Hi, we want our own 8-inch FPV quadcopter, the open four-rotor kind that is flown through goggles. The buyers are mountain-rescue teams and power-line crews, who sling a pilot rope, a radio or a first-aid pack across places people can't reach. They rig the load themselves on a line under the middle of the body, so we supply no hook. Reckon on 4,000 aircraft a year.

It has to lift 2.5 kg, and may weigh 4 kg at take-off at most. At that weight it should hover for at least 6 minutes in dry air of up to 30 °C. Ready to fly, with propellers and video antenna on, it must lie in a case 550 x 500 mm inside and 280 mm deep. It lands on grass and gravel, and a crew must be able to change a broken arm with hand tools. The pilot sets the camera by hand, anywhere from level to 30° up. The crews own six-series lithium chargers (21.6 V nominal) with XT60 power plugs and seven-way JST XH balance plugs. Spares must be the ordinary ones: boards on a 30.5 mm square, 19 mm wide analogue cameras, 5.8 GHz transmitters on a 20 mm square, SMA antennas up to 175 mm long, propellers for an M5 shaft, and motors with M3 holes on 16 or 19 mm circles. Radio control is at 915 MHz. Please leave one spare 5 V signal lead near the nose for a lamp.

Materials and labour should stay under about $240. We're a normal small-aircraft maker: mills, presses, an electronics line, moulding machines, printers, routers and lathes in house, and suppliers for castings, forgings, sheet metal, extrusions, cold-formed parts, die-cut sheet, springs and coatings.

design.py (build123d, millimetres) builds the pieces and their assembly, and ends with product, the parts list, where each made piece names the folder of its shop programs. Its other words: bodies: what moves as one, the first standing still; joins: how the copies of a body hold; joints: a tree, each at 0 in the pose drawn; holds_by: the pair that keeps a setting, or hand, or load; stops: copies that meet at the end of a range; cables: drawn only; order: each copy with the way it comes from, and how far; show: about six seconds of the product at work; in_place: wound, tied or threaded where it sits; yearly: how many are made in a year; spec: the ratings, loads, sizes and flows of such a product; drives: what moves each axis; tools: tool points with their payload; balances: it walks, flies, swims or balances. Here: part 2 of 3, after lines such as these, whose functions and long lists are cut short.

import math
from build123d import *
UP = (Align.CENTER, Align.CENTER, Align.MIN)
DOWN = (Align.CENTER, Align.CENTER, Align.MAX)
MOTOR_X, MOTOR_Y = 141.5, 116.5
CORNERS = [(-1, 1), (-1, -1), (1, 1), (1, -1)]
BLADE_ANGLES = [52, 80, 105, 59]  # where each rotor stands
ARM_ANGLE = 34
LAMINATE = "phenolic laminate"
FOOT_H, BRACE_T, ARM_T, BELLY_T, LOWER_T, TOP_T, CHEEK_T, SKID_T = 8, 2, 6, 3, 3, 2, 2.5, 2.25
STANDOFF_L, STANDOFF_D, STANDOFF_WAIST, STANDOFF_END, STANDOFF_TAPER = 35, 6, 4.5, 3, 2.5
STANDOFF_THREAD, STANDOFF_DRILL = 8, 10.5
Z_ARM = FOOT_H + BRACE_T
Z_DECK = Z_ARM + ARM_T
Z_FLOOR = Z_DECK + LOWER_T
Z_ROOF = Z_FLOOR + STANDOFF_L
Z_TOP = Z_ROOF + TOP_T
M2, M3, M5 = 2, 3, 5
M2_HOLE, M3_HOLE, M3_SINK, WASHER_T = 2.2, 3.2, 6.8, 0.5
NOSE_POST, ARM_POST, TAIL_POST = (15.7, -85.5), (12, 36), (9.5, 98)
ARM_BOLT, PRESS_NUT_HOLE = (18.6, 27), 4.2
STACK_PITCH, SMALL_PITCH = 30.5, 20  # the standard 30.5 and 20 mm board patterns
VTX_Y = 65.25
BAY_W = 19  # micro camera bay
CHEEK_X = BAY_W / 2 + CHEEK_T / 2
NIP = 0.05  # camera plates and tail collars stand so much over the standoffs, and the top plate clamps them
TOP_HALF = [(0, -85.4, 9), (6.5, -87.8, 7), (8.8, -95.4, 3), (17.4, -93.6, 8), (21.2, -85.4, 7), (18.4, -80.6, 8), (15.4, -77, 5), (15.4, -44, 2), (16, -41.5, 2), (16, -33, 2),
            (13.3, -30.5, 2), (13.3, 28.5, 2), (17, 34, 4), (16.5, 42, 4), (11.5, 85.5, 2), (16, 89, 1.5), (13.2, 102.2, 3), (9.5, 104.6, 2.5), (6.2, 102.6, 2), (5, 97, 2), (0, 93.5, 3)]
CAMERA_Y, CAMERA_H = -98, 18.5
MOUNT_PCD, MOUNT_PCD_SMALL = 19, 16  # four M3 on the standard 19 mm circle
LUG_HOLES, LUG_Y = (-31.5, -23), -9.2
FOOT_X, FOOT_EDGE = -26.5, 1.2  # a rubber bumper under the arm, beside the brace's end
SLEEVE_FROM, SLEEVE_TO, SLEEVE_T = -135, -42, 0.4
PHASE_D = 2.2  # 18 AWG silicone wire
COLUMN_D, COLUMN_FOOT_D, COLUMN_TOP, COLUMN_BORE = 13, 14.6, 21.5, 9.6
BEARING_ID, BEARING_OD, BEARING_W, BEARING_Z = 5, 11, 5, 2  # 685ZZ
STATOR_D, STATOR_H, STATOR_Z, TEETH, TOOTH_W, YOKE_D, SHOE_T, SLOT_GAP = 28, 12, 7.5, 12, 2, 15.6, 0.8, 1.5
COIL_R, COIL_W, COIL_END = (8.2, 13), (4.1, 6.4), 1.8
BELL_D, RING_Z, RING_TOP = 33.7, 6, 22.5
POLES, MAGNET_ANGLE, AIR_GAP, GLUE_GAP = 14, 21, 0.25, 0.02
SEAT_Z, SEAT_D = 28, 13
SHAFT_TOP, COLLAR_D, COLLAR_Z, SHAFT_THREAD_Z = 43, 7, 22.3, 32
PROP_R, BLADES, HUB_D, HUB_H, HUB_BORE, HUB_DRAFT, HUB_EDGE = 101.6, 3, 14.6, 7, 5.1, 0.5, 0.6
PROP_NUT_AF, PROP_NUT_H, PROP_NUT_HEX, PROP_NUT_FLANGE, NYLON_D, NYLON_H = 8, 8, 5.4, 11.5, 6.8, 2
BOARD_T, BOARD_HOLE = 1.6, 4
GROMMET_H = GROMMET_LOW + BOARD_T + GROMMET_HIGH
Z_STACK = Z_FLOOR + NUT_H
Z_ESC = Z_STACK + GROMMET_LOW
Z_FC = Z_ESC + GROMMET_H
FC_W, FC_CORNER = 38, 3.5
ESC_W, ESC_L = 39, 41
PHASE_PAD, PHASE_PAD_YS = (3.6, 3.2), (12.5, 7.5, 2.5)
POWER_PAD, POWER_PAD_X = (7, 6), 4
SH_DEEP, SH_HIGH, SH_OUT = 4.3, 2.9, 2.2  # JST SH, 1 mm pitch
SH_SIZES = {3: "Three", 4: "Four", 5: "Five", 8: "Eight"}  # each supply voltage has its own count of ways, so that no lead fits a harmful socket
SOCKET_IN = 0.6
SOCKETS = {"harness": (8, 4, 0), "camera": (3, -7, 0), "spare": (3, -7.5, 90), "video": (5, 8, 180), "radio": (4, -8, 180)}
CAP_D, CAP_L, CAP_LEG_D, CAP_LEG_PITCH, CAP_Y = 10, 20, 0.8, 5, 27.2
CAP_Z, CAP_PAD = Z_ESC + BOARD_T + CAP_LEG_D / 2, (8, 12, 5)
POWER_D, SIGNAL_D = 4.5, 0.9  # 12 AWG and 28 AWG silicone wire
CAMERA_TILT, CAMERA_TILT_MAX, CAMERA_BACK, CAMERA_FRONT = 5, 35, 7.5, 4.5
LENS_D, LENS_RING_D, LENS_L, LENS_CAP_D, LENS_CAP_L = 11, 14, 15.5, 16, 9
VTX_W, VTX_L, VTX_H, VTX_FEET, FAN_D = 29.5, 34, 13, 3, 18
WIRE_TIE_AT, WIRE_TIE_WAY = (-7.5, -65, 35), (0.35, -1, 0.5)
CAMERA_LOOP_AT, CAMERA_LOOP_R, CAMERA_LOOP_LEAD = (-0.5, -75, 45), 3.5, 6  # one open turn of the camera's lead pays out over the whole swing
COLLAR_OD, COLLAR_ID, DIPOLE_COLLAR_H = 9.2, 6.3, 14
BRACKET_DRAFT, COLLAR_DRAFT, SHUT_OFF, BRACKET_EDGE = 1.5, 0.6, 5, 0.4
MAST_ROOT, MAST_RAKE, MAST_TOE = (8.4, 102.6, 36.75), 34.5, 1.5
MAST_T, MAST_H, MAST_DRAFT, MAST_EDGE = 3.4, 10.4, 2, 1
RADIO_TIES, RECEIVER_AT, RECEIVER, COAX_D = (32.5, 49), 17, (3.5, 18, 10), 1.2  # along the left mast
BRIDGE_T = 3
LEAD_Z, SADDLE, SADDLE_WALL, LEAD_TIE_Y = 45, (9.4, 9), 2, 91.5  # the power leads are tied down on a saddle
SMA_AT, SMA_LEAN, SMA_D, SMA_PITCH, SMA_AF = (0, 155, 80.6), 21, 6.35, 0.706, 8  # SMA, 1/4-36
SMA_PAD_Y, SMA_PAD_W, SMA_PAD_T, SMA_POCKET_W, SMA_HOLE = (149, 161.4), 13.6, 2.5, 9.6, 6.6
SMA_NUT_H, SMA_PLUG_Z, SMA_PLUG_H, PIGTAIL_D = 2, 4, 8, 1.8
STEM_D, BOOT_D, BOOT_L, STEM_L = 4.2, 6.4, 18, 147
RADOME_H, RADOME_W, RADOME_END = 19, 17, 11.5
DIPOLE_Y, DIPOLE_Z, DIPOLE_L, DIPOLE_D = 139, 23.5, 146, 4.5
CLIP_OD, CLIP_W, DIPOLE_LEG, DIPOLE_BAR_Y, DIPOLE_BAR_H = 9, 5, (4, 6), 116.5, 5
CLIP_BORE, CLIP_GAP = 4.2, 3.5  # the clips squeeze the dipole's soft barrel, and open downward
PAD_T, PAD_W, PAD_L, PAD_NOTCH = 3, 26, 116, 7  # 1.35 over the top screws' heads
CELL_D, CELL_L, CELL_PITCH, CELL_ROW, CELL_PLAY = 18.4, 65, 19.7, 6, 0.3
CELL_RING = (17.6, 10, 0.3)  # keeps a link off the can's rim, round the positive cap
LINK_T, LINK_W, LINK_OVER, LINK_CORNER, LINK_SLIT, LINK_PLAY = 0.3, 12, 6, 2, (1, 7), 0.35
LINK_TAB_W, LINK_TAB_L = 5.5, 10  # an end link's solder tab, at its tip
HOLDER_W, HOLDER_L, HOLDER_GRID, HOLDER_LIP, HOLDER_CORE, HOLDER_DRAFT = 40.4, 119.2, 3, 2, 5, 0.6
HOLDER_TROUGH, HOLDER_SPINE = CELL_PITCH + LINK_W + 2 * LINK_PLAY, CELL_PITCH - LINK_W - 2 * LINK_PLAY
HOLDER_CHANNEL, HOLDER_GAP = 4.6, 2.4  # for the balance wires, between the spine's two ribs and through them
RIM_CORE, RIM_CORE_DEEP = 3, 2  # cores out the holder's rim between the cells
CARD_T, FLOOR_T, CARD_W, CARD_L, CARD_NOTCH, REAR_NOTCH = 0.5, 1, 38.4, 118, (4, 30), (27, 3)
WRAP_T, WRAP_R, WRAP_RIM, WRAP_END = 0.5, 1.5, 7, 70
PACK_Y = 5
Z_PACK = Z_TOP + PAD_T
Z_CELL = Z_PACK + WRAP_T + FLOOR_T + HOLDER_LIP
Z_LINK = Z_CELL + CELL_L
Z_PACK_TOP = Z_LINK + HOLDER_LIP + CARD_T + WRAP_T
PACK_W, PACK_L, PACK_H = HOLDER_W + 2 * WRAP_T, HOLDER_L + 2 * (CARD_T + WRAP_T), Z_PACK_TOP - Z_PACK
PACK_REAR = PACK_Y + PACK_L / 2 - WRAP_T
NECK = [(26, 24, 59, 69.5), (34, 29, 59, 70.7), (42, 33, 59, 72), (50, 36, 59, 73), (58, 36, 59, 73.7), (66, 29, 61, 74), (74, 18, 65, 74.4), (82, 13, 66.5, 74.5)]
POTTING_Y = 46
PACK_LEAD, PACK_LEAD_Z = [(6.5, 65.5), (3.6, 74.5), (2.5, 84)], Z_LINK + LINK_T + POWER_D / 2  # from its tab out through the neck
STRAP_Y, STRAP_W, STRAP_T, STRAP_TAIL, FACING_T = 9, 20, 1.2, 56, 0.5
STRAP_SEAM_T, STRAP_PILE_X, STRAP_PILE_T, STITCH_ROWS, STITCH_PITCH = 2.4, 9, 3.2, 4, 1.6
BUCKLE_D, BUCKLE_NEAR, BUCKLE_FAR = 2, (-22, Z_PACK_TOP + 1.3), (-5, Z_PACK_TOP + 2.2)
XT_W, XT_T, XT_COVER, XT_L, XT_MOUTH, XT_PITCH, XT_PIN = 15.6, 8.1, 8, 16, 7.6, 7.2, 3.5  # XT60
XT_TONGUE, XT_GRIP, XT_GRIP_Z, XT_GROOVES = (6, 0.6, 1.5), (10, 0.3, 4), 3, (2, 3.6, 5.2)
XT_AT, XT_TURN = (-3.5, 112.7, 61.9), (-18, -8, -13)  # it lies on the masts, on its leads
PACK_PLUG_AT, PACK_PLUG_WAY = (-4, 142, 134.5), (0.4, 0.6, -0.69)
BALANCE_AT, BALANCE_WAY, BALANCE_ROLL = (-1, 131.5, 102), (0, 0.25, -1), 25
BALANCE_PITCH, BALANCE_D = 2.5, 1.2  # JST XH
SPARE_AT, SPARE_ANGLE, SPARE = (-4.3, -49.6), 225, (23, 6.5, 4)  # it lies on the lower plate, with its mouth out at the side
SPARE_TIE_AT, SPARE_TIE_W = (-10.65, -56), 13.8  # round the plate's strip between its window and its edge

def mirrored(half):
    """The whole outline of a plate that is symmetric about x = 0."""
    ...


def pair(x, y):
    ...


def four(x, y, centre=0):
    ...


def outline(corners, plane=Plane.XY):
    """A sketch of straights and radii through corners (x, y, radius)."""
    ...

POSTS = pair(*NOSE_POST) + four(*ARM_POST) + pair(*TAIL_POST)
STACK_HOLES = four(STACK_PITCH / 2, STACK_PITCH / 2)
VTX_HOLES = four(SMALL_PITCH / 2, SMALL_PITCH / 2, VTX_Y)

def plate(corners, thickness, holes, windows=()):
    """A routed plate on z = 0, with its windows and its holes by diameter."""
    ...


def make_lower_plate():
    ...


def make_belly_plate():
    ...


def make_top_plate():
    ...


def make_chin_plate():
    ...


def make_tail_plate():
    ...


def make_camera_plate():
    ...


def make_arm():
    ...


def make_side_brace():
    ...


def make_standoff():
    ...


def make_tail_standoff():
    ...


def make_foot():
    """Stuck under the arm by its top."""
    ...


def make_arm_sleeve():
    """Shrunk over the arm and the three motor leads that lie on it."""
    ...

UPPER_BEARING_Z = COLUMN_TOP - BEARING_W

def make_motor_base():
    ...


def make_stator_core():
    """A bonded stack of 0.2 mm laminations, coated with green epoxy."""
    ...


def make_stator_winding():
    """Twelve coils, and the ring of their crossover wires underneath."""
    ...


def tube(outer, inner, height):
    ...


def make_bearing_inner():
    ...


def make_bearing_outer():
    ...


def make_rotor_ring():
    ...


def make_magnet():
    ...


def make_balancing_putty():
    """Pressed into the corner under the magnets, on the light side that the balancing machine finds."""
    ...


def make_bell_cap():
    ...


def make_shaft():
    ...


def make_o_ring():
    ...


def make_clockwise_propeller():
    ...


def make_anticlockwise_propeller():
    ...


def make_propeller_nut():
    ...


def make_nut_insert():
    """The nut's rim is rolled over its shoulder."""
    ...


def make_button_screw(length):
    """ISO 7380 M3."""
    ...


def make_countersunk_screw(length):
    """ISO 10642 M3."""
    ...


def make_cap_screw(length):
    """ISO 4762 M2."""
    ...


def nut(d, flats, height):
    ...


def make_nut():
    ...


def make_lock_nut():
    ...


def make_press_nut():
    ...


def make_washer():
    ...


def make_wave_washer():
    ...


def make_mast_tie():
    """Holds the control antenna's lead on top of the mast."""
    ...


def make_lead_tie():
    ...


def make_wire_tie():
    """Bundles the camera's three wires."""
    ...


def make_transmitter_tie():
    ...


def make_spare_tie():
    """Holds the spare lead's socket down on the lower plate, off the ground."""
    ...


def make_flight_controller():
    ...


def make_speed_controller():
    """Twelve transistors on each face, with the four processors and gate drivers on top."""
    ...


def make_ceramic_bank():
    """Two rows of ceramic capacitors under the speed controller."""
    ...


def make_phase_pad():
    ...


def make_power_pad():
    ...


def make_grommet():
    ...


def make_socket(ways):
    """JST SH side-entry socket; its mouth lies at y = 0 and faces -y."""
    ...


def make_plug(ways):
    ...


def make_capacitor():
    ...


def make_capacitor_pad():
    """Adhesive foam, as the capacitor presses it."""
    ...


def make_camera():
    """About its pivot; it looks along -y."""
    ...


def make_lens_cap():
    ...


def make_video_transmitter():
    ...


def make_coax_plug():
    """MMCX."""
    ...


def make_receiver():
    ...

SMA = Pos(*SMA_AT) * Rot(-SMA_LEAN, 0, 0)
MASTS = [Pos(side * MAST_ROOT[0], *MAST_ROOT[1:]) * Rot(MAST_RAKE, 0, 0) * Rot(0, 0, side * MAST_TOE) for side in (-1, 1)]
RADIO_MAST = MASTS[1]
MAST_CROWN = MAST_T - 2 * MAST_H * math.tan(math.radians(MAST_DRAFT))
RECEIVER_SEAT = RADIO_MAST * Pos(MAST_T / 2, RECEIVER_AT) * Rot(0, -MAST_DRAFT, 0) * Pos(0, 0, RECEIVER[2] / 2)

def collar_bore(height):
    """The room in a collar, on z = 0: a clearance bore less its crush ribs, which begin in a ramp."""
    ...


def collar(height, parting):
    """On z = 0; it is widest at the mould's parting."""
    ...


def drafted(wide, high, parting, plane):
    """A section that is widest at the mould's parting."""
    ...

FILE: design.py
def under_masts(y):
    """The height of the masts' undersides."""
    return MAST_ROOT[2] + (y - MAST_ROOT[1]) * math.tan(math.radians(MAST_RAKE))


def on_pad(y):
    """The height of the pad's top."""
    return SMA_AT[2] + (SMA_AT[1] - y) * math.tan(math.radians(SMA_LEAN))


def under_pad():
    """The room between the masts' heads, from their undersides up to the pad's; it is open ahead and below."""
    (front, back), low = SMA_PAD_Y, under_masts(SMA_PAD_Y[0]) - SMA_PAD_T
    with BuildPart() as part:
        with BuildSketch(Plane.XY.offset(low)):
            with Locations((0, (front + back) / 2)):
                Rectangle(SMA_POCKET_W, 2 * (back - front))
        extrude(amount=2 * MAST_H, taper=COLLAR_DRAFT)
        split(bisect_by=Plane(SMA).offset(-SMA_PAD_T), keep=Keep.BOTTOM)
    return part.part


def pad_section():
    """The masts' head in y and z. Its front leans, since the mould shuts there."""
    front, back = SMA_PAD_Y
    foot = front - (on_pad(front) - under_masts(front)) * math.tan(math.radians(SHUT_OFF))
    return [(foot, under_masts(foot)), (back, under_masts(back)), (back, on_pad(back)), (front, on_pad(front))]


def make_mast_bracket():
    """Pushed onto the rear standoffs. Both masts run up to the video antenna's pad, and the left one carries the receiver."""
    (x, y), parting, back = TAIL_POST, MAST_ROOT[2], SMA_PAD_Y[1]
    low, high, saddle_h = Z_FLOOR + DIPOLE_COLLAR_H, STANDOFF_L + NIP - DIPOLE_COLLAR_H, LEAD_Z - POWER_D / 2 - parting
    sleeve, bore, room = collar(high, parting - low), collar_bore(high), under_pad()
    side_view = [(y, parting), (MAST_ROOT[1], parting), (back, under_masts(back)), (back, on_pad(back)), (y, on_pad(y))]
    with BuildPart() as mast:
        extrude(outline(mirrored([(MAST_T / 2, 0, 0), (MAST_CROWN / 2, MAST_H, MAST_EDGE)]), Plane.XZ), amount=2 * (back - y), both=True)
    with BuildPart() as part:
        with Locations(*MASTS):
            add(mast.part)
        extrude(outline(pad_section(), Plane.YZ), amount=SMA_PAD_W / 2, both=True)
        extrude(outline(side_view, Plane.YZ), amount=2 * x, both=True, mode=Mode.INTERSECT)
        split(bisect_by=Plane(MASTS[0]).offset(MAST_H), keep=Keep.BOTTOM)
        add(room, mode=Mode.SUBTRACT)
        with Locations(SMA):
            Hole(SMA_HOLE / 2, SMA_PAD_T)
        with BuildSketch(Plane.XY.offset(parting)):  # bridge and saddle
            with Locations((0, y)):
                Rectangle(2 * x, BRIDGE_T)
                Rectangle(*SADDLE, align=(Align.CENTER, Align.MAX))
        extrude(amount=saddle_h, taper=BRACKET_DRAFT)
        with BuildSketch(Plane.XY.offset(parting)):
            with Locations((0, y - BRIDGE_T / 2)):
                Rectangle(SADDLE[0] - 2 * SADDLE_WALL, SADDLE[1] - BRIDGE_T / 2 - SADDLE_WALL, align=(Align.CENTER, Align.MAX))
        extrude(amount=saddle_h - SADDLE_WALL, taper=BRACKET_DRAFT, mode=Mode.SUBTRACT)
        with Locations(*[(side, y, low) for side in (-x, x)]):
            add(sleeve)
            add(bore, mode=Mode.SUBTRACT)
    return part.part


def make_dipole_bracket():
    """Pushed onto the rear standoffs. The control antenna snaps into its two clips from below, and its tee, which points aft, is caught between them."""
    (x, y), parting = TAIL_POST, DIPOLE_Z - Z_FLOOR
    sleeve, bore = collar(DIPOLE_COLLAR_H, parting), collar_bore(DIPOLE_COLLAR_H)
    mouth = [(0, CLIP_GAP / 2), (2, CLIP_GAP / 2), (CLIP_OD / 2, CLIP_GAP / 2 + 1)]
    mouth = [(side * b, parting - a) for side in (1, -1) for a, b in mouth[::side]]
    with BuildPart() as leg:  # about its clip
        extrude(drafted(CLIP_W, CLIP_OD + 1, parting, Plane.XZ), amount=CLIP_OD, both=True)
        with Locations((0, 0, parting)):
            Cylinder(CLIP_OD / 2, 2 * CLIP_W, rotation=(0, 90, 0), mode=Mode.INTERSECT)
        extrude(drafted(*DIPOLE_LEG, parting, Plane.XZ.offset(DIPOLE_Y - y)), amount=DIPOLE_Y - y - DIPOLE_D / 2 - 1, dir=(0, 1, 0))
        with Locations((0, 0, parting)):
            Cylinder(CLIP_BORE / 2, 2 * CLIP_W, rotation=(0, 90, 0), mode=Mode.SUBTRACT)
        extrude(outline(mouth, Plane.YZ), amount=CLIP_W, both=True, mode=Mode.SUBTRACT)
    with BuildPart() as part:
        with Locations(*pair(x, DIPOLE_Y)):
            add(leg.part)
        extrude(drafted(BRIDGE_T, DIPOLE_BAR_H, parting, Plane.YZ.shift_origin((0, DIPOLE_BAR_Y, 0))), amount=x, both=True)
        with Locations(*pair(x, y)):
            add(sleeve)
            add(bore, mode=Mode.SUBTRACT)
    return part.part


def make_control_antenna():
    half = [(0, DIPOLE_D / 2), (13, DIPOLE_D / 2), (19.5, 1.5), (19.5, 0.6), (DIPOLE_L / 2 - 13, 0.6), (DIPOLE_L / 2 - 13, 1.3), (DIPOLE_L / 2, 1.3, 1), (DIPOLE_L / 2, 0)]
    with BuildPart() as part:
        revolve(outline(half[1:] + [(-c[0], *c[1:]) for c in half[:0:-1]]), Axis.X)
        extrude(outline(mirrored([(6.5, 0, 0), (2, 5, 3), (1.4, 11, 0)])), amount=1.5, both=True)  # the moulded tee round its cable
        with Locations((0, 4, 1.5), (0, 4, -1.5)):
            Cylinder(0.6, 0.8, mode=Mode.SUBTRACT)  # the dimples of its mould's pins
    return part.part


def make_antenna_socket():
    with BuildPart() as part:
        with Locations((0, 0, -SMA_PAD_T - 2)):
            add(nut(1, SMA_AF, 2))
            Cylinder(SMA_D / 2, 13, align=UP)
            Cylinder(2, 5, align=DOWN)
    return part.part


def make_coax_sleeve():
    with BuildPart() as part:
        Cone(1.6, 3, 11, align=DOWN)
        Cylinder(2, 5, align=DOWN, mode=Mode.SUBTRACT)
        Cylinder(PIGTAIL_D / 2, 11, align=DOWN, mode=Mode.SUBTRACT)
    return part.part


def make_antenna_washer():
    return tube(9.6, SMA_HOLE, WASHER_T)


def make_antenna_nut():
    return nut(SMA_D, SMA_AF, SMA_NUT_H)


def make_antenna_plug():
    with BuildPart() as part:
        add(nut(SMA_D, SMA_AF, SMA_PLUG_H - 1.5))
        Cylinder(SMA_AF / 2 - 0.3, SMA_PLUG_H, align=UP)
        Cylinder(SMA_D / 2, 4.5, align=UP, mode=Mode.SUBTRACT)
    return part.part


def make_antenna_stem():
    with BuildPart() as part:
        revolve(outline([(0, 0), (BOOT_D / 2, 0), (BOOT_D / 2, BOOT_L / 2), (BOOT_D / 2 - 0.4, BOOT_L), (STEM_D / 2, BOOT_L + 1), (STEM_D / 2, STEM_L), (0, STEM_L)], Plane.XZ), Axis.Z)
    return part.part


def make_antenna_cap():
    """Faceted: a double pyramid with its corners cut off."""
    with BuildPart() as part:
        for z, wide in ((0, RADOME_END - 2), (RADOME_H / 2, 1.35 * RADOME_W), (RADOME_H, RADOME_END)):
            with BuildSketch(Plane.XY.offset(z)):
                Rectangle(wide, wide)
        loft(ruled=True)
        Box(RADOME_W, RADOME_W, RADOME_H, rotation=(0, 0, 45), align=UP, mode=Mode.INTERSECT)
    return part.part


# ================================================================ pack
CELL_YS = [(k - (CELL_ROW - 1) / 2) * CELL_PITCH for k in range(CELL_ROW)]


def make_cell():
    """Flat top; the positive cap is at +z."""
    with BuildPart() as part:
        Cylinder(CELL_D / 2, CELL_L - CELL_RING[2], align=UP)
        chamfer(part.edges().filter_by(GeomType.CIRCLE), 0.3)
        with Locations((0, 0, CELL_L - 1)):
            Cylinder(6, 1, align=UP, mode=Mode.SUBTRACT)
            Cylinder(4, 1, align=UP)
    return part.part


def make_cell_ring():
    return tube(*CELL_RING)


def make_cell_holder():
    """The cells stand on its rails, its front wall and the two ribs of its spine, which bear on the pack's floor.
    The links lie sunk between these, and the balance wires in the spine's channel."""
    high, wall, bridge_end = HOLDER_LIP + HOLDER_GRID, CELL_YS[0] - LINK_OVER - LINK_PLAY, CELL_YS[1] + LINK_OVER + LINK_PLAY
    from_front = (Align.CENTER, Align.MIN)
    with BuildPart() as part:
        with BuildSketch(Plane.XY.offset(high)):
            RectangleRounded(HOLDER_W, HOLDER_L, 3)
        extrude(amount=-high, taper=HOLDER_DRAFT)
        chamfer(part.edges().group_by(Axis.Z)[0], 0.8)
        with BuildSketch():
            with Locations((0, wall)):
                RectangleRounded(HOLDER_TROUGH, HOLDER_L, LINK_CORNER, align=from_front)
            with Locations((0, bridge_end)):
                Rectangle(HOLDER_SPINE, HOLDER_L, align=from_front, mode=Mode.SUBTRACT)
                Rectangle(HOLDER_CHANNEL, HOLDER_L, align=from_front)
            with Locations((0, 2 * CELL_PITCH)):
                Rectangle(CELL_PITCH, HOLDER_GAP)
        extrude(amount=HOLDER_LIP, mode=Mode.SUBTRACT)
        with BuildSketch(Plane.XY.offset(HOLDER_LIP)):
            with GridLocations(CELL_PITCH, CELL_PITCH, 2, CELL_ROW):
                Circle((CELL_D + CELL_PLAY) / 2)
            with GridLocations(0, CELL_PITCH, 1, CELL_ROW - 1):
                Circle(HOLDER_CORE / 2)
        extrude(amount=HOLDER_GRID, mode=Mode.SUBTRACT)
        with BuildSketch(Plane.XY.offset(high)):
            with GridLocations(HOLDER_W - 2 * RIM_CORE, CELL_PITCH, 2, CELL_ROW - 1):
                Circle(RIM_CORE / 2)
            with Locations((0, RIM_CORE - HOLDER_L / 2)):
                Circle(RIM_CORE / 2)
        extrude(amount=-RIM_CORE_DEEP, mode=Mode.SUBTRACT)
    return part.part


def link_outline(across, along, tab=False):
    """The corners of a strip over so many cells; its tab runs on past the last of them."""
    x, y = ((across - 1) * CELL_PITCH + LINK_W) / 2, (along - 1) * CELL_PITCH / 2 + LINK_OVER
    rear = [(LINK_TAB_W - x, y + LINK_TAB_L), (-x, y + LINK_TAB_L)] if tab else [(-x, y)]
    return [(*corner, LINK_CORNER) for corner in [(-x, -y), (x, -y), (x, y), *rear]]


def link(across, along, tab=False):
    """Slit at each weld."""
    with BuildPart() as part:
        extrude(outline(link_outline(across, along, tab)), amount=LINK_T, dir=(0, 0, 1))
        with BuildSketch():
            with GridLocations(CELL_PITCH, CELL_PITCH, across, along):
                SlotOverall(*LINK_SLIT[::-1], rotation=90)
            if across > 1:
                Circle(HOLDER_CORE / 2)
        extrude(amount=LINK_T, mode=Mode.SUBTRACT)
    return part.part


def make_series_link():
    return link(1, 4)


def make_bridge_link():
    return link(2, 2)


def make_end_link():
    """Its lead is soldered to the tab before the link is welded on; it is turned over for the other pole."""
    return link(1, 2, tab=True)


END_LINKS = [Pos(side * CELL_PITCH / 2, PACK_Y + 2 * CELL_PITCH, Z_LINK + LINK_T / 2) * Rot(0, 90 - 90 * side, 0) * Pos(0, 0, -LINK_T / 2) for side in (-1, 1)]
CARD_HALF = [(CARD_W / 2, side * CARD_L / 2, 2) for side in (-1, 1)]
TOP_CARD_HALF = CARD_HALF + [(CARD_NOTCH[0] / 2, CARD_L / 2, 1), (CARD_NOTCH[0] / 2, CARD_L / 2 - CARD_NOTCH[1], 1.5)]  # open over the wires' channel only
END_CARD_H = PACK_H - 2 * WRAP_R
FRONT_CARD_HALF = [(CARD_W / 2, side * END_CARD_H / 2, 2) for side in (-1, 1)]
REAR_CARD_HALF = FRONT_CARD_HALF + [(REAR_NOTCH[0] / 2, END_CARD_H / 2, 1), (REAR_NOTCH[0] / 2, END_CARD_H / 2 - REAR_NOTCH[1], 1)]
PAD_HALF = [(PAD_W / 2, -PAD_L / 2, 3),
            *[corner for y in (-ARM_POST[1] - PACK_Y, ARM_POST[1] - PACK_Y) for corner in
              ((PAD_W / 2, y - PAD_NOTCH / 2, 1), (ARM_POST[0] - PAD_NOTCH / 2, y - PAD_NOTCH / 2, 3), (ARM_POST[0] - PAD_NOTCH / 2, y + PAD_NOTCH / 2, 3), (PAD_W / 2, y + PAD_NOTCH / 2, 1))],
            (PAD_W / 2, PAD_L / 2, 3)]  # notched round the top plate's screws


def make_bottom_insulator():
    """The pack's stiff floor: it spans 12.7 from rib to rail, and gives less than 0.1 in a 10 g landing."""
    return plate(mirrored(CARD_HALF), FLOOR_T, {})


def make_top_insulator():
    return plate(mirrored(TOP_CARD_HALF), CARD_T, {})


def make_front_insulator():
    return plate(mirrored(FRONT_CARD_HALF), CARD_T, {})


def make_rear_insulator():
    return plate(mirrored(REAR_CARD_HALF), CARD_T, {})


def make_battery_pad():
    return plate(mirrored(PAD_HALF), PAD_T, {})


def pack_block(inset):
    """The wrap's outside round the cells, or with inset the room in it."""
    with BuildPart() as part:
        with Locations((0, PACK_Y, Z_PACK + PACK_H / 2)):
            Box(PACK_W - 2 * inset, PACK_L - 2 * inset, PACK_H - 2 * inset)
        fillet(part.edges(), WRAP_R - inset)
    return part.part


def pack_neck(skin):
    """The hump and neck round the leads, with so much skin on it."""
    with BuildPart() as part:
        for y, wide, low, high in NECK:
            with BuildSketch(Plane.XZ.offset(-y)):
                with Locations((0, Z_PACK + (low + high) / 2)):
                    RectangleRounded(wide + 2 * skin, high - low + 2 * skin, 0.42 * (high - low) + skin)
        loft()
    return part.part


def make_pack_wrap():
    """Both ends shrink to a rim, by 1.5 to 1 at most; the rear one laps over the neck's sleeve like a hood."""
    with BuildPart() as part:
        add([pack_block(0), pack_neck(2 * WRAP_T)])
        split(bisect_by=Plane.XZ.offset(-WRAP_END), keep=Keep.TOP)
        add([pack_block(WRAP_T), pack_neck(WRAP_T)], mode=Mode.SUBTRACT)
        for side in (-1, 1):
            with BuildSketch(Plane.XZ.offset(-PACK_Y - side * (PACK_L / 2 - 2 * WRAP_T))):
                with Locations((0, Z_PACK + PACK_H / 2)):
                    RectangleRounded(PACK_W - 2 * WRAP_RIM, PACK_H - WRAP_RIM, 10 if side < 0 else 3)
            extrude(amount=-side * WRAP_RIM, mode=Mode.SUBTRACT)
    return part.part


def make_neck_sleeve():
    """Shrunk from a girth of 100 to 81 at the cells and 36 at the leads."""
    with BuildPart() as part:
        add(pack_neck(WRAP_T))
        add(pack_neck(0), mode=Mode.SUBTRACT)
        split(bisect_by=Plane.XZ.offset(-PACK_REAR), keep=Keep.BOTTOM)
    return part.part


def make_strain_relief():
    """Soft polyurethane, potted round both tabs, their solder joints and the wires. It bonds to the top and rear insulators, and a pull wedges it in the sleeve."""
    end_link, ribbon_z = make_end_link(), Z_LINK - BALANCE_D / 2
    with BuildPart() as part:
        add(pack_neck(0))
        split(bisect_by=Plane.XZ.offset(-POTTING_Y), keep=Keep.BOTTOM)
        add(pack_block(WRAP_T), mode=Mode.SUBTRACT)
        with Locations(*END_LINKS):
            add(end_link, mode=Mode.SUBTRACT)
        for side in (-1, 1):
            for x, y in PACK_LEAD:
                with BuildSketch(Plane.XZ.offset(-y)):
                    with Locations((side * x, PACK_LEAD_Z)):
                        Circle(POWER_D / 2 + 0.1)
            loft(mode=Mode.SUBTRACT)
        with BuildSketch(Plane.XZ.offset(-NECK[-1][0])):
            with Locations((0, ribbon_z)):
                SlotOverall(7 * BALANCE_D + 0.2, BALANCE_D + 0.2)
        extrude(amount=NECK[-1][0] - PACK_REAR, mode=Mode.SUBTRACT)
        with Locations((0, PACK_REAR, ribbon_z)):
            Box(HOLDER_CHANNEL, 14, 2.5 * BALANCE_D, align=UP, mode=Mode.SUBTRACT)  # the wires step down from their channel
    return part.part


EYE_R = BUCKLE_D / 2 + STRAP_T


def make_strap():
    """Sewn to the buckle's far bar, it runs round pack and top plate, through the buckle and back onto its own hooks."""
    def loop(t):
        plate_edge = TOP_HALF[10][0]
        return outline(mirrored([(plate_edge + t / 2, Z_ROOF - t, t), (PACK_W / 2 + t, Z_PACK - t / 2, 1 + t), (PACK_W / 2 + t, Z_PACK_TOP + t, WRAP_R + t)]), Plane.XZ)
    (x0, z0), (x1, z1), top = BUCKLE_NEAR, BUCKLE_FAR, Z_PACK_TOP
    with BuildPart() as part:
        extrude(loop(STRAP_T), amount=STRAP_W / 2, both=True)
        extrude(outline([(-PACK_W / 2, top - 3), (x1, top - 3), (x1, top + 5), (-PACK_W / 2, top + 5)], Plane.XZ), amount=STRAP_W, both=True, mode=Mode.SUBTRACT)
        seam_x, seam, pile = STRAP_PILE_X - (STITCH_ROWS + 1) * STITCH_PITCH, top + STRAP_SEAM_T, top + STRAP_PILE_T
        extrude(outline([(x1, top), (x1, z1 + EYE_R), (seam_x, seam), (STRAP_PILE_X, seam), (STRAP_PILE_X, pile, 0.5), (PACK_W / 2, pile, 1.5), (PACK_W / 2, top)], Plane.XZ),
                amount=STRAP_W / 2, both=True)  # seam and loop pile
        with Locations(((seam_x + STRAP_PILE_X) / 2, 0, seam)):
            with GridLocations(STITCH_PITCH, 0, STITCH_ROWS, 1):
                Box(0.4, STRAP_W - 3, 0.3, align=DOWN, mode=Mode.SUBTRACT)  # rows of stitches
        extrude(outline([(x0 - EYE_R, z0), (x0 - EYE_R, z0 - STRAP_TAIL), (x0 + 1, z0 - STRAP_TAIL), (x0 + 1, z0)], Plane.XZ), amount=STRAP_W / 2, both=True)
        with Locations((x0, 0, z0), (x1, 0, z1)):
            Cylinder(EYE_R, STRAP_W, rotation=(90, 0, 0))
            Cylinder(BUCKLE_D / 2, STRAP_W, rotation=(90, 0, 0), mode=Mode.SUBTRACT)
        extrude(loop(0), amount=STRAP_W, both=True, mode=Mode.SUBTRACT)
    return part.part


def make_strap_facing():
    """The rubber-coated pull tab on the strap's free end; about the buckle's near bar."""
    with BuildPart() as part:
        with BuildSketch(Plane.XZ):
            Circle(EYE_R + FACING_T)
            Circle(EYE_R, mode=Mode.SUBTRACT)
            Rectangle(4 * EYE_R, 2 * EYE_R, align=(Align.CENTER, Align.MIN), mode=Mode.INTERSECT)
            with Locations((-EYE_R, 0)):
                Rectangle(FACING_T, STRAP_TAIL + 1, align=(Align.MAX, Align.MAX))
        extrude(amount=STRAP_W / 2, both=True)
        fillet(part.edges().filter_by(Axis.X).group_by(Axis.Z)[0], 3)
    return part.part


def make_buckle():
    span = math.dist(BUCKLE_NEAR, BUCKLE_FAR)
    with BuildPart() as part:
        with BuildSketch(Plane.XZ):
            Circle(BUCKLE_D / 2)
        sweep(path=outline([(0, -STRAP_W / 2 - 2, 1.8), (0, STRAP_W / 2 + 2, 1.8), (span, STRAP_W / 2 + 2, 1.8), (span, -STRAP_W / 2 - 2, 1.8)]).outer_wire())
    return part.part


def xt_section(inset, z):
    """An XT60's outline, keyed by two bevels on its minus side."""
    w, t = XT_W / 2 - inset, XT_T / 2 - inset
    return outline([(-w, -t, 0.5), (w - 2.4, -t), (w, 2.4 - t), (w, t - 2.4), (w - 2.4, t), (-w, t, 0.5)], Plane.XY.offset(z))


def on_xt_faces(size, z):
    """A shallow block (wide, deep, high) in both broad faces of an XT60, from z upward."""
    wide, deep, high = size
    with BuildPart() as part:
        with Locations(*[(-1, side * (XT_T / 2 + 0.1 - deep / 2), z) for side in (-1, 1)]):
            Box(wide, deep, high, align=UP)
    return part.part


def make_plug_cover():
    with BuildPart() as part:
        extrude(xt_section(-0.1, 0), amount=XT_COVER, dir=(0, 0, 1))
        add(on_xt_faces(XT_TONGUE, XT_COVER))
        for z in XT_GROOVES:
            add(on_xt_faces((*XT_GRIP[:2], 0.6), z), mode=Mode.SUBTRACT)
        with Locations(*pair(XT_PITCH / 2, 0)):
            Hole(POWER_D / 2 + 0.2)
    return part.part


def xt_body(length):
    """With the seats of its cover's tongues, and its finger grips."""
    with BuildPart() as part:
        extrude(xt_section(0, XT_COVER), amount=length, dir=(0, 0, 1))
        add([on_xt_faces(XT_TONGUE, XT_COVER), on_xt_faces(XT_GRIP, XT_COVER + XT_GRIP_Z)], mode=Mode.SUBTRACT)
    return part.part


def make_power_plug():
    with BuildPart() as part:
        add(xt_body(XT_L))
        extrude(xt_section(0.8, XT_COVER + XT_L), amount=XT_MOUTH, dir=(0, 0, -1), mode=Mode.SUBTRACT)
        with Locations(*pair(XT_PITCH / 2, 0)):
            Hole(XT_PIN / 2)
    return part.part


def make_pack_plug():
    with BuildPart() as part:
        add(xt_body(XT_L - XT_MOUTH))
        extrude(xt_section(0.9, XT_COVER), amount=XT_L - 0.2, dir=(0, 0, 1))
        with Locations(*pair(XT_PITCH / 2, 0)):
            Hole(XT_PIN / 2)
    return part.part


def make_plug_contact():
    with BuildPart() as part:
        Cylinder(XT_PIN / 2, XT_L + 2, align=UP)
        fillet(part.edges().group_by(Axis.Z)[-1], 1)
    return part.part


def make_balance_plug():
    with BuildPart() as part:
        Box(7 * BALANCE_PITCH + 2.3, 4.2, 7.5, align=UP)
        with Locations(*pair(2.5 * BALANCE_PITCH, 2.4)):
            Box(0.8, 0.8, 7.5, align=UP)  # keys
        with Locations((0, 0, 7.5)):
            with GridLocations(BALANCE_PITCH, 0, 7, 1):
                Box(1, 1, 3, align=DOWN, mode=Mode.SUBTRACT)
    return part.part


def make_spare_socket():
    length, wide, high = SPARE
    with BuildPart() as part:
        Box(length, wide - 1.5, high, align=(Align.MIN, Align.CENTER, Align.MIN))
        with Locations((length, 0)):
            Box(length - 5, wide, high, align=(Align.MAX, Align.CENTER, Align.MIN))
        with Locations((length, 0, high / 2)):
            Box(16, wide - 1.2, high - 1.2, mode=Mode.SUBTRACT)
    return part.part


# ================================================================ places
HANDS = [x * y for x, y in CORNERS]  # -1: the arm lies turned over, and its rotor turns clockwise
ARMS = [Pos(x * MOTOR_X, y * MOTOR_Y, Z_DECK) * Rot(0, 0, x * y * ARM_ANGLE + (180 if x < 0 else 0)) for x, y in CORNERS]
ROTORS = [Pos(x * MOTOR_X, y * MOTOR_Y, Z_DECK) * Rot(0, 0, turn) for (x, y), turn in zip(CORNERS, BLADE_ANGLES)]
LUGS = [arm * Pos(x, hand * LUG_Y) for arm, hand in zip(ARMS, HANDS) for x in LUG_HOLES]
OVER = Rot(0, 180, 0)
CAMERA = Pos(0, CAMERA_Y, Z_FLOOR + CAMERA_H) * Rot(-CAMERA_TILT, 0, 0)
PIVOTS = [CAMERA * Pos(side * (BAY_W / 2 + CHEEK_T), 0) * Rot(0, 90 * side, 0) for side in (-1, 1)]
VTX = Pos(0, VTX_Y, Z_FLOOR)
DIPOLE = Pos(0, DIPOLE_Y, DIPOLE_Z) * Rot(15, 0, 0)
POWER_PLUG = Pos(*XT_AT) * Rot(*XT_TURN)
PACK_PLUG = Plane(PACK_PLUG_AT, x_dir=Vector(PACK_PLUG_WAY).cross(Vector(0, 0, -1)), z_dir=PACK_PLUG_WAY).location
BALANCE_PLUG = Plane(BALANCE_AT, x_dir=(1, 0, 0), z_dir=BALANCE_WAY).location * Rot(0, BALANCE_ROLL, 0)
WIRE_TIE = Plane(WIRE_TIE_AT, x_dir=Vector(0, 0, 1).cross(Vector(WIRE_TIE_WAY)), z_dir=WIRE_TIE_WAY).location * Rot(90, 0, 0)
SPARE_SOCKET = Pos(*SPARE_AT, Z_FLOOR) * Rot(0, 0, SPARE_ANGLE)
ON_FC = {name: Pos(0, 0, Z_FC + BOARD_T) * Rot(0, 0, turn) * Pos(along, SOCKET_IN - FC_W / 2) for name, (_, along, turn) in SOCKETS.items()}
ON_ESC = Pos(SOCKETS["harness"][1], -ESC_L / 2, Z_ESC + BOARD_T)
ON_CAMERA = CAMERA * Pos(3, CAMERA_BACK, 5.5) * Rot(0, 0, 180) * Pos(0, -SH_DEEP, 0)
ON_VTX = VTX * Pos(-6.3, -VTX_L / 2 - SH_DEEP, VTX_FEET + VTX_H - SH_HIGH)
VTX_JACK = VTX * Pos(0, VTX_L / 2, 10) * Rot(-90, 0, 0)
# Six groups of two cells: down the right row and back along the left one, so that both poles lie at the top rear
CELLS = [Pos(side * CELL_PITCH / 2, PACK_Y + y, Z_CELL) * (Pos(0, 0, 0) if (k // 2 % 2 == 1) == (side < 0) else Pos(0, 0, CELL_L) * OVER) for side in (-1, 1) for k, y in enumerate(CELL_YS)]


def spot(place, x=0, y=0, z=0):
    return (place * Pos(x, y, z)).position


def way(place, x=0, y=0, z=0):
    return spot(place, x, y, z) - place.position


if __name__ == "__main__":
    arm, brace, foot, sleeve, cheek = make_arm(), make_side_brace(), make_foot(), make_arm_sleeve(), make_camera_plate()
    post, tail_post = make_standoff(), make_tail_standoff()
    base, core, winding, outer, inner = make_motor_base(), make_stator_core(), make_stator_winding(), make_bearing_outer(), make_bearing_inner()

    ring, magnet, cap, shaft, o_ring, washer = make_rotor_ring(), make_magnet(), make_bell_cap(), make_shaft(), make_o_ring(), make_washer()
    putty = make_balancing_putty()
    clockwise, anticlockwise, prop_nut, insert = make_clockwise_propeller(), make_anticlockwise_propeller(), make_propeller_nut(), make_nut_insert()
    button = {length: make_button_screw(length) for length in (5, 8, 10, 14, 18, 25)}
    sunk, wave_washer, camera_screw, vtx_screw = make_countersunk_screw(12), make_wave_washer(), make_cap_screw(6), make_cap_screw(8)
    m3_nut, lock_nut, press_nut, grommet, mast_tie = make_nut(), make_lock_nut(), make_press_nut(), make_grommet(), make_mast_tie()
    socket, plug = {ways: make_socket(ways) for ways in SH_SIZES}, {ways: make_plug(ways) for ways in SH_SIZES}
    phase_pad, power_pad, cover, contact = make_phase_pad(), make_power_pad(), make_plug_cover(), make_plug_contact()
    cell, cell_ring, holder, series_link, end_link = make_cell(), make_cell_ring(), make_cell_holder(), make_series_link(), make_end_link()
    buckle_rise = math.degrees(math.atan2(BUCKLE_FAR[1] - BUCKLE_NEAR[1], BUCKLE_FAR[0] - BUCKLE_NEAR[0]))
    assembly = Compound(children=[
        Pos(0, 0, Z_DECK) * make_lower_plate(),  # Lower plate-1
        Pos(0, 0, Z_ARM - BELLY_T) * make_belly_plate(),  # Belly plate-1
        Pos(0, 0, Z_ROOF) * make_top_plate(),  # Top plate-1
        Pos(0, 0, Z_DECK) * OVER * make_chin_plate(),  # Chin plate-1
        Pos(0, 0, Z_DECK) * OVER * make_tail_plate(),  # Tail plate-1
        *[Plane.YZ.offset(x - CHEEK_T / 2).location * Pos(0, Z_FLOOR) * cheek for x in (-CHEEK_X, CHEEK_X)],  # Camera plate
        *[place * (Pos(0, 0, -ARM_T) if hand > 0 else Rot(180, 0, 0)) * arm for place, hand in zip(ARMS, HANDS)],  # Arm
        *[Pos(0, 0, FOOT_H) * Rot(0, 0, turn) * brace for turn in (180, 0)],  # Side brace
        *[place * Pos(FOOT_X, 0, -Z_DECK) * Rot(0, 0, 90 - 90 * hand) * foot for place, hand in zip(ARMS, HANDS)],  # Foot
        *[place * sleeve for place in ARMS],  # Arm sleeve
        *[Pos(x, y, Z_FLOOR) * post for x, y in POSTS[:-2]],  # Standoff
        *[Pos(x, y, Z_FLOOR) * tail_post for x, y in POSTS[-2:]],  # Tail standoff
        *[Pos(x, y, Z_FLOOR) * press_nut for x, y in four(*ARM_BOLT)],  # Press nut
        *[Pos(x, y, Z_ARM - BELLY_T) * OVER * button[14] for x, y in four(*ARM_BOLT)],  # Arm bolt
        *[Pos(x, y, Z_ARM - BELLY_T) * OVER * button[18] for x, y in four(*ARM_POST)],  # Standoff bolt
        *[Pos(x, y, Z_DECK - SKID_T) * OVER * sunk for x, y in pair(*NOSE_POST) + pair(*TAIL_POST)],  # Skid screw
        *[Pos(x, y, Z_TOP) * button[8] for x, y in POSTS],  # Top screw
        *[place * button[10] for place in LUGS],  # Brace screw
        *[place * Pos(0, 0, FOOT_H - Z_DECK) * OVER * press_nut for place in LUGS],  # Brace nut
        *[place * Rot(0, 0, 45) * base for place in ARMS],  # Motor base
        *[place * Rot(0, 0, 45 + 90 * k) * Pos(MOUNT_PCD / 2, 0, -ARM_T) * OVER * button[10] for place in ARMS for k in range(4)],  # Motor screw
        *[place * Pos(0, 0, STATOR_Z) * core for place in ARMS],  # Stator core
        *[place * Pos(0, 0, STATOR_Z) * winding for place in ARMS],  # Stator winding
        *[place * Pos(0, 0, z) * outer for place in ARMS for z in (BEARING_Z, UPPER_BEARING_Z)],  # Bearing outer ring
        *[place * Pos(0, 0, z) * inner for place in ROTORS for z in (BEARING_Z, UPPER_BEARING_Z)],  # Bearing inner ring
        *[place * shaft for place in ROTORS],  # Shaft
        *[place * cap for place in ROTORS],  # Bell cap
        *[place * Pos(0, 0, RING_Z) * ring for place in ROTORS],  # Rotor ring
        *[place * Rot(0, 0, 360 * k / POLES) * Pos(0, 0, STATOR_Z) * magnet for place in ROTORS for k in range(POLES)],  # Magnet
        *[place * putty for place in ROTORS],  # Balancing putty
        *[place * Pos(0, 0, (COLUMN_TOP + COLLAR_Z) / 2) * o_ring for place in ROTORS],  # O-ring
        *[place * Pos(0, 0, BEARING_Z) * OVER * washer for place in ROTORS],  # Shaft washer
        *[place * Pos(0, 0, BEARING_Z - WASHER_T) * OVER * button[5] for place in ROTORS],  # Shaft screw
        *[place * Pos(0, 0, SEAT_Z) * clockwise for place, hand in zip(ROTORS, HANDS) if hand < 0],  # Clockwise propeller
        *[place * Pos(0, 0, SEAT_Z) * anticlockwise for place, hand in zip(ROTORS, HANDS) if hand > 0],  # Anticlockwise propeller
        *[place * Pos(0, 0, SEAT_Z + HUB_H) * prop_nut for place in ROTORS],  # Propeller nut
        *[place * Pos(0, 0, SEAT_Z + HUB_H + PROP_NUT_H - NYLON_H) * insert for place in ROTORS],  # Nut insert
        *[Pos(x, y, Z_DECK) * OVER * button[25] for x, y in STACK_HOLES],  # Stack screw
        *[Pos(x, y, Z_FLOOR) * m3_nut for x, y in STACK_HOLES],  # Stack nut
        *[Pos(x, y, Z_STACK + k * GROMMET_H) * grommet for k in (0, 1) for x, y in STACK_HOLES],  # Grommet
        *[Pos(x, y, Z_STACK + 2 * GROMMET_H) * lock_nut for x, y in STACK_HOLES],  # Stack lock nut
        Pos(0, 0, Z_ESC) * make_speed_controller(),  # Speed controller-1
        Pos(0, 0, Z_ESC) * make_ceramic_bank(),  # Ceramic bank-1
        *[Pos(x * ESC_W / 2, y * along, Z_ESC) * Rot(0, 0, 90 - 90 * x) * phase_pad for x, y in CORNERS for along in PHASE_PAD_YS],  # Phase pad
        *[Pos(x, y, Z_ESC) * Rot(0, 0, 90) * power_pad for x, y in pair(POWER_PAD_X, ESC_L / 2)],  # Power pad
        ON_ESC * socket[8],  # Speed controller socket-1
        Pos(0, CAP_Y, CAP_Z) * Rot(-90, 0, 0) * make_capacitor(),  # Capacitor-1
        Pos(0, CAP_Y + CAP_L / 2 + 2, Z_FLOOR) * make_capacitor_pad(),  # Capacitor pad-1
        Pos(0, 0, Z_FC) * make_flight_controller(),  # Flight controller-1
        ON_FC["harness"] * socket[8],  # Eight-way socket-1
        ON_FC["video"] * socket[5],  # Five-way socket-1
        ON_FC["radio"] * socket[4],  # Four-way socket-1
        *[ON_FC[name] * socket[3] for name in ("camera", "spare")],  # Three-way socket
        *[place * plug[8] for place in (ON_FC["harness"], ON_ESC)],  # Eight-way plug
        *[place * plug[5] for place in (ON_FC["video"], ON_VTX)],  # Five-way plug
        ON_FC["radio"] * plug[4],  # Four-way plug-1
        *[place * plug[3] for place in (ON_FC["camera"], ON_FC["spare"], ON_CAMERA)],  # Three-way plug
        CAMERA * make_camera(),  # Camera-1
        ON_CAMERA * socket[3],  # Camera socket-1
        CAMERA * Pos(0, -CAMERA_FRONT - LENS_L - 1) * Rot(90, 0, 0) * make_lens_cap(),  # Lens cap-1
        *[place * wave_washer for place in PIVOTS],  # Camera washer
        *[place * Pos(0, 0, WASHER_T) * camera_screw for place in PIVOTS],  # Camera screw
        WIRE_TIE * make_wire_tie(),  # Wire tie-1
        VTX * make_video_transmitter(),  # Video transmitter-1
        ON_VTX * socket[5],  # Transmitter socket-1
        VTX_JACK * make_coax_plug(),  # Transmitter jack-1
        *[Pos(x, y, Z_DECK) * OVER * vtx_screw for x, y in VTX_HOLES],  # Transmitter screw
        VTX * Pos(0, STACK_PITCH / 2) * make_transmitter_tie(),  # Transmitter tie-1
        Pos(0, 0, Z_FLOOR) * make_dipole_bracket(),  # Dipole bracket-1
        DIPOLE * make_control_antenna(),  # Control antenna-1
        Pos(0, 0, 0) * make_mast_bracket(),  # Mast bracket-1
        RECEIVER_SEAT * make_receiver(),  # Receiver-1
        *[RADIO_MAST * Pos(0, along) * mast_tie for along in RADIO_TIES],  # Mast tie
        Pos(0, LEAD_TIE_Y, LEAD_Z) * make_lead_tie(),  # Lead tie-1
        SMA * Rot(0, 0, 30) * make_antenna_socket(),  # Antenna socket-1
        SMA * Pos(0, 0, -SMA_PAD_T - SMA_NUT_H) * make_coax_sleeve(),  # Coax sleeve-1
        SMA * make_antenna_washer(),  # Antenna washer-1
        SMA * Pos(0, 0, WASHER_T) * make_antenna_nut(),  # Antenna nut-1
        SMA * Pos(0, 0, SMA_PLUG_Z) * make_antenna_plug(),  # Antenna plug-1
        SMA * Pos(0, 0, SMA_PLUG_Z + SMA_PLUG_H) * make_antenna_stem(),  # Antenna stem-1
        SMA * Pos(0, 0, SMA_PLUG_Z + SMA_PLUG_H + STEM_L) * Rot(0, 0, 45) * make_antenna_cap(),  # Antenna cap-1
        Pos(0, PACK_Y, Z_TOP) * make_battery_pad(),  # Battery pad-1
        *[place * cell for place in CELLS],  # Cell
        *[place * Pos(0, 0, CELL_L - CELL_RING[2]) * cell_ring for place in CELLS],  # Cell ring
        *[Pos(0, PACK_Y, Z_CELL + CELL_L / 2) * Rot(0, turn, 0) * Pos(0, 0, -CELL_L / 2 - HOLDER_LIP) * holder for turn in (0, 180)],  # Cell holder
        *[Pos(side * CELL_PITCH / 2, PACK_Y + y, z) * series_link for y, z in ((CELL_PITCH, Z_CELL - LINK_T), (-CELL_PITCH, Z_LINK)) for side in (-1, 1)],  # Series link
        Pos(0, PACK_Y - 2 * CELL_PITCH, Z_CELL - LINK_T) * make_bridge_link(),  # Bridge link-1
        *[place * end_link for place in END_LINKS],  # End link
        Pos(0, PACK_Y, Z_PACK + WRAP_T) * make_bottom_insulator(),  # Bottom insulator-1
        Pos(0, PACK_Y, Z_LINK + HOLDER_LIP) * make_top_insulator(),  # Top insulator-1
        Pos(0, PACK_Y - HOLDER_L / 2, Z_PACK + PACK_H / 2) * Rot(90, 0, 0) * make_front_insulator(),  # Front insulator-1
        Pos(0, PACK_REAR, Z_PACK + PACK_H / 2) * Rot(90, 0, 0) * make_rear_insulator(),  # Rear insulator-1
        Pos(0, 0, 0) * make_pack_wrap(),  # Pack wrap-1
        Pos(0, 0, 0) * make_neck_sleeve(),  # Neck sleeve-1
        Pos(0, 0, 0) * make_strain_relief(),  # Strain relief-1
        Pos(0, STRAP_Y) * make_strap(),  # Strap-1
        Pos(BUCKLE_NEAR[0], STRAP_Y, BUCKLE_NEAR[1]) * make_strap_facing(),  # Strap tab-1
        Pos(BUCKLE_NEAR[0], STRAP_Y, BUCKLE_NEAR[1]) * Rot(0, -buckle_rise, 0) * make_buckle(),  # Buckle-1
        POWER_PLUG * make_power_plug(),  # Power plug-1
        POWER_PLUG * cover,  # Power plug cover-1
        *[POWER_PLUG * Pos(x, 0, XT_COVER - 3) * contact for x, _ in pair(XT_PITCH / 2, 0)],  # Power plug contact
        PACK_PLUG * make_pack_plug(),  # Pack plug-1
        PACK_PLUG * cover,  # Pack plug cover-1
        BALANCE_PLUG * make_balance_plug(),  # Balance plug-1
        SPARE_SOCKET * make_spare_socket(),  # Spare socket-1
        Pos(*SPARE_TIE_AT, Z_FLOOR) * make_spare_tie(),  # Spare tie-1
    ])


# ================================================================ product
def names(piece, first, last=None):
    """Copies 1 to first of a piece, or first to last."""
    return [f"{piece}-{k}" for k in (range(first, last + 1) if last else range(1, first + 1))]


def share(piece, each, k):
    """The copies of a piece that belong to drive k, counted from 1."""
    return names(piece, each * (k - 1) + 1, each * k)


def made(folder, material, finish, **more):
    return {"folder": folder, "material": material, "finish": finish, **more}


def bought(name, material, finish, grams, **more):
    return {"bought": name, "material": material, "finish": finish, "grams": grams, **more}


def standard(name, finish="blackened steel"):
    return {"bought": name, "finish": finish}


def thread(male, d, pitch, start, end):
    return {"male": male, "d": d, "pitch": pitch, "from": list(start), "to": list(end)}


COLOURS = {"black": "#2a2b30", "red": "#e3262e", "orange": "#f2681c", "yellow": "#f0d52c", "white": "#eeeeee", "blue": "#4a7fd0", "brown": "#6b3a22"}


def cable(d, colour, *through):
    """Each point is (place, direction), or (place, direction, body) if it isn't on the frame."""
    return {"d": d, "finish": f"{COLOURS[colour]} plastic", "through": [[(*p, "frame")[2], [round(v, 2) for v in p[0]], [round(v, 3) for v in p[1]]] for p in through]}


def leaves(place, x, sense=1):
    """A wire at the back of an SH plug: it leaves it, or with sense -1 enters it."""
    return spot(place, x, -SH_OUT, SH_HIGH / 2), way(place, 0, -sense, 0)


def phase_lead(k, n):
    """Lead n of motor k: out under the bell, along the arm in its sleeve, and round the body's side to its pad."""
    (x, y), place, r = CORNERS[k], ARMS[k], PHASE_D / 2
    across, inward, edge = HANDS[k] * (1 - n) * PHASE_D, way(place, -1), ESC_W / 2 + PHASE_PAD[1] / 2
    top = Z_ESC + BOARD_T + r
    return cable(PHASE_D, "black", (spot(place, -9, across, STATOR_Z - COIL_END - 0.5), way(place, -0.6, 0, -0.8)), (spot(place, -20, across, r), inward),
                 (spot(place, SLEEVE_TO, across, r), inward), (spot(place, SLEEVE_FROM, across, r), inward),
                 ((x * (21 + 2.2 * n), y * (31 - n), 24.5 - 0.6 * n), (-0.1 * x, -y, 0.45)),
                 ((x * (edge + 1.05 * PHASE_D * n), y * (PHASE_PAD_YS[0] + 1), top), (0, -y, 0)),
                 *([((x * (edge + 0.5), y * PHASE_PAD_YS[n], top), (-0.55 * x, -y, 0))] if n else []))


def power_lead(side, colour):
    """Up from its pad ahead of the capacitor, back under the top plate and over the saddle."""
    return cable(POWER_D, colour, ((side * (POWER_PAD_X + 0.6), ESC_L / 2 + 3, Z_ESC + BOARD_T + 0.5), (-0.25 * side, 0, 1)), ((side * 3, 24.5, 34.5), (-0.15 * side, 0.3, 1)),
                 *[((side * (SADDLE[0] - POWER_D) / 2, y, LEAD_Z), (0, 1, 0)) for y in (39, TAIL_POST[1] - 1)],
                 (spot(POWER_PLUG, side * XT_PITCH / 2), way(POWER_PLUG, z=1)), (spot(POWER_PLUG, side * XT_PITCH / 2, 0, XT_COVER - 3), way(POWER_PLUG, z=1)))


def pack_lead(side, colour):
    """From its end link's tab, through the potted neck."""
    return cable(POWER_D, colour, *[((side * x, y, PACK_LEAD_Z), (-side * inward, 1, 0)) for (x, y), inward in zip(PACK_LEAD, (0.42, 0.22, 0))],
                 ((side * 2.5 - 2.5, 106, 131.5), (-0.2, 1, 0.25)), ((side * 2.9 - 7, 128 - 1.5 * side, 139), (-0.05, 1, 0.1)),
                 (spot(PACK_PLUG, -side * XT_PITCH / 2), way(PACK_PLUG, z=1)), (spot(PACK_PLUG, -side * XT_PITCH / 2, 0, XT_COVER - 3), way(PACK_PLUG, z=1)))


def balance_lead(n):
    """Tap n of the pack, from minus to plus. Those from the bottom links climb through the holders' cored holes; all but the first and last, which start at the end links' tabs, run aft in the top holder's channel."""
    x, r, bend = (n - 3) * BALANCE_D, BALANCE_D / 2, 3.1 * BALANCE_D
    side, aft, up = math.copysign(1, x), (0, 1, 0), (0, 0, 1)
    low, floor, out = Z_CELL - LINK_T - r, Z_LINK + r, Z_LINK - r
    front, rear = PACK_Y - 2 * CELL_PITCH, PACK_Y + 2 * CELL_PITCH
    if n in (0, 6):
        start = [((side * 4.6, PACK_REAR + 1, out), aft)]
    elif n in (1, 5):
        start = [((side * 9, rear, low), (-side, 0, 0)), ((side * (r + bend), rear, low - 0.4), (-side, 0, 0)), ((side * r, rear, low - 0.4 + bend), up),
                 ((side * r, rear - 1.3, floor - bend), up), ((side * r, rear - 1.3 + bend, floor), aft), ((side * r, PACK_REAR - 1, floor), aft), ((x, 71, out), aft)]
    else:
        start = [((4, front - 13, low), aft), ((0, front - bend, low), aft), ((0, front, low + bend), up), ((0, front, floor - bend), up), ((0, front + bend, floor), aft)] if n == 3 else [
            ((side * 5, front, floor + LINK_T), aft), ((x, front + 14, floor), aft)]
        start += [((x, rear - 10, floor), aft), ((x, rear - 3, floor + BALANCE_D), aft), ((x, PACK_REAR, floor + BALANCE_D), aft)]
    return cable(BALANCE_D, "red" if n == 6 else "black", *start, ((x, 75, out), aft), ((x, 84, out), (0, 1, -0.05)),
                 (spot(BALANCE_PLUG, (n - 3) * BALANCE_PITCH), way(BALANCE_PLUG, z=1)))


def camera_loop(x):
    """A camera wire's slack: one turn about x under the top plate, entered and left at its bottom."""
    turns = [Pos(*CAMERA_LOOP_AT) * Pos(x + CAMERA_LOOP_LEAD * k / 4) * Rot(-90 * k, 0, 0) for k in range(-2, 3)]
    return [(spot(place, z=CAMERA_LOOP_R), way(place, CAMERA_LOOP_LEAD / (2 * math.pi * CAMERA_LOOP_R), 1)) for place in turns]


def ribbon(colours, route):
    """Signal wires side by side at the plug's 1 mm pitch."""
    return [cable(SIGNAL_D, colour, *route(k - (len(colours) - 1) / 2)) for k, colour in enumerate(colours)]


DRIVES = ["rear right", "front right", "rear left", "front left"]
PROPELLERS = ["Clockwise propeller-1", "Anticlockwise propeller-1", "Anticlockwise propeller-2", "Clockwise propeller-2"]
CARBON, ANODISED, BLACK, WHITE, GOLD = "#2b2b2e plastic", "black anodised", "#1c1c1e plastic", "#ece8dc plastic", "brass"
STATOR = "wound stator 2812, 12 slots, 1100 rpm/V, 25.2 V 50 A"
ESC = "four-channel brushless speed controller 60 A, 6S, 30.5 mm"
FPV_CAMERA, TRANSMITTER = "FPV micro camera 19 mm, 5 V 0.5 W", "video transmitter 5.8 GHz with fan, 9 V 6 W"
ANTENNA, PIGTAIL = "circular antenna 5.8 GHz, 175 mm, SMA", "SMA bulkhead socket on its coaxial lead"
PROP_NUT, STRAP = "flanged nylon-insert nut M5", "hook-and-loop battery strap 20 x 300 with buckle"
XT_MALE, XT_FEMALE = "XT60H power plug, male, 60 A", "XT60H power plug, female, 60 A"
FROM_ABOVE, FROM_BELOW, FROM_BEHIND, FROM_AHEAD = (0, 0, 1), (0, 0, -1), (0, 1, 0), (0, -1, 0)


def put(copies, side=None, travel=30):
    return {"put": [copies] if isinstance(copies, str) else copies, **({"from": list(side), "travel": travel} if side else {})}


def motor_steps(k):
    """Stator and rotor are each built aside; then the motor goes on its arm.
    The magnets slide into the cap's comb. Once their glue has cured, the rotor is spun on its shaft and balanced with putty to 3 mg at the ring (0.05 g mm)."""
    rings = list(zip(share("Bearing outer ring", 2, k), share("Bearing inner ring", 2, k)))
    return [{"group": f"rotor {k}", "steps": [put(f"Bell cap-{k}"), put(f"Rotor ring-{k}", FROM_BELOW), put(share("Magnet", POLES, k), FROM_BELOW),
                                              put(f"Shaft-{k}", FROM_BELOW, 45), put(f"Balancing putty-{k}", FROM_BELOW), put(f"O-ring-{k}", FROM_BELOW)]},
            {"group": f"motor {k}", "steps": [put(f"Motor base-{k}"), put(list(rings[0]), FROM_BELOW), put(list(rings[1]), FROM_ABOVE),
                                              put([f"Stator core-{k}", f"Stator winding-{k}"], FROM_ABOVE), put(f"@rotor {k}", FROM_ABOVE),
                                              put(f"Shaft washer-{k}", FROM_BELOW), put(f"Shaft screw-{k}", FROM_BELOW)]},
            put(f"@motor {k}", FROM_ABOVE), put(share("Motor screw", 4, k), FROM_BELOW)]


MOTORS = range(1, 5)
STANDOFF_THREADS = [thread(False, M3, 0.5, (0, 0, 0), (0, 0, STANDOFF_THREAD)), thread(False, M3, 0.5, (0, 0, STANDOFF_L), (0, 0, STANDOFF_L - STANDOFF_THREAD))]
ESC_PARTS = ["Speed controller-1", "Ceramic bank-1", "Speed controller socket-1", *names("Phase pad", 12), *names("Power pad", 2)]
FC_SOCKETS = ["Eight-way socket-1", "Five-way socket-1", "Four-way socket-1", *names("Three-way socket", 2)]
PLUGGED = [("Eight-way plug-1", "Eight-way socket-1", ON_FC["harness"]), ("Eight-way plug-2", "Speed controller socket-1", ON_ESC),
           ("Five-way plug-1", "Five-way socket-1", ON_FC["video"]), ("Five-way plug-2", "Transmitter socket-1", ON_VTX), ("Four-way plug-1", "Four-way socket-1", ON_FC["radio"]),
           ("Three-way plug-1", "Three-way socket-1", ON_FC["camera"]), ("Three-way plug-2", "Three-way socket-2", ON_FC["spare"]), ("Three-way plug-3", "Camera socket-1", ON_CAMERA)]
LINKED = {"Series link-1": names("Cell", 3, 6), "Series link-2": names("Cell", 9, 12), "Series link-3": names("Cell", 1, 4), "Series link-4": names("Cell", 7, 10),
          "Bridge link-1": names("Cell", 1, 2) + names("Cell", 7, 8), "End link-1": names("Cell", 5, 6), "End link-2": names("Cell", 11, 12)}

product = {
    "name": "8-inch FPV quadcopter",
    "yearly": 4000,
    "balances": True,
    "pieces": {
        "Lower plate": made("lower_plate", LAMINATE, CARBON),
        "Belly plate": made("belly_plate", LAMINATE, CARBON),
        "Top plate": made("top_plate", LAMINATE, CARBON),
        "Chin plate": made("chin_plate", LAMINATE, CARBON),
        "Tail plate": made("tail_plate", LAMINATE, CARBON),
        "Camera plate": made("camera_plate", LAMINATE, CARBON),
        "Arm": made("arm", LAMINATE, CARBON),
        "Side brace": made("side_brace", LAMINATE, CARBON),
        "Foot": made("foot", "rubber EPDM", "#3a3a3c rubber"),
        "Mast bracket": made("mast_bracket", "TPU", "#303033 plastic"),
        "Dipole bracket": made("dipole_bracket", "TPU", "#3a3a3c plastic"),
        "Standoff": made("standoff", "aluminium 6061-T6", ANODISED, threads=STANDOFF_THREADS),
        "Tail standoff": made("tail_standoff", "aluminium 6061-T6", ANODISED, threads=STANDOFF_THREADS),
        "Motor base": made("motor_base", "aluminium 7075-T6", ANODISED),
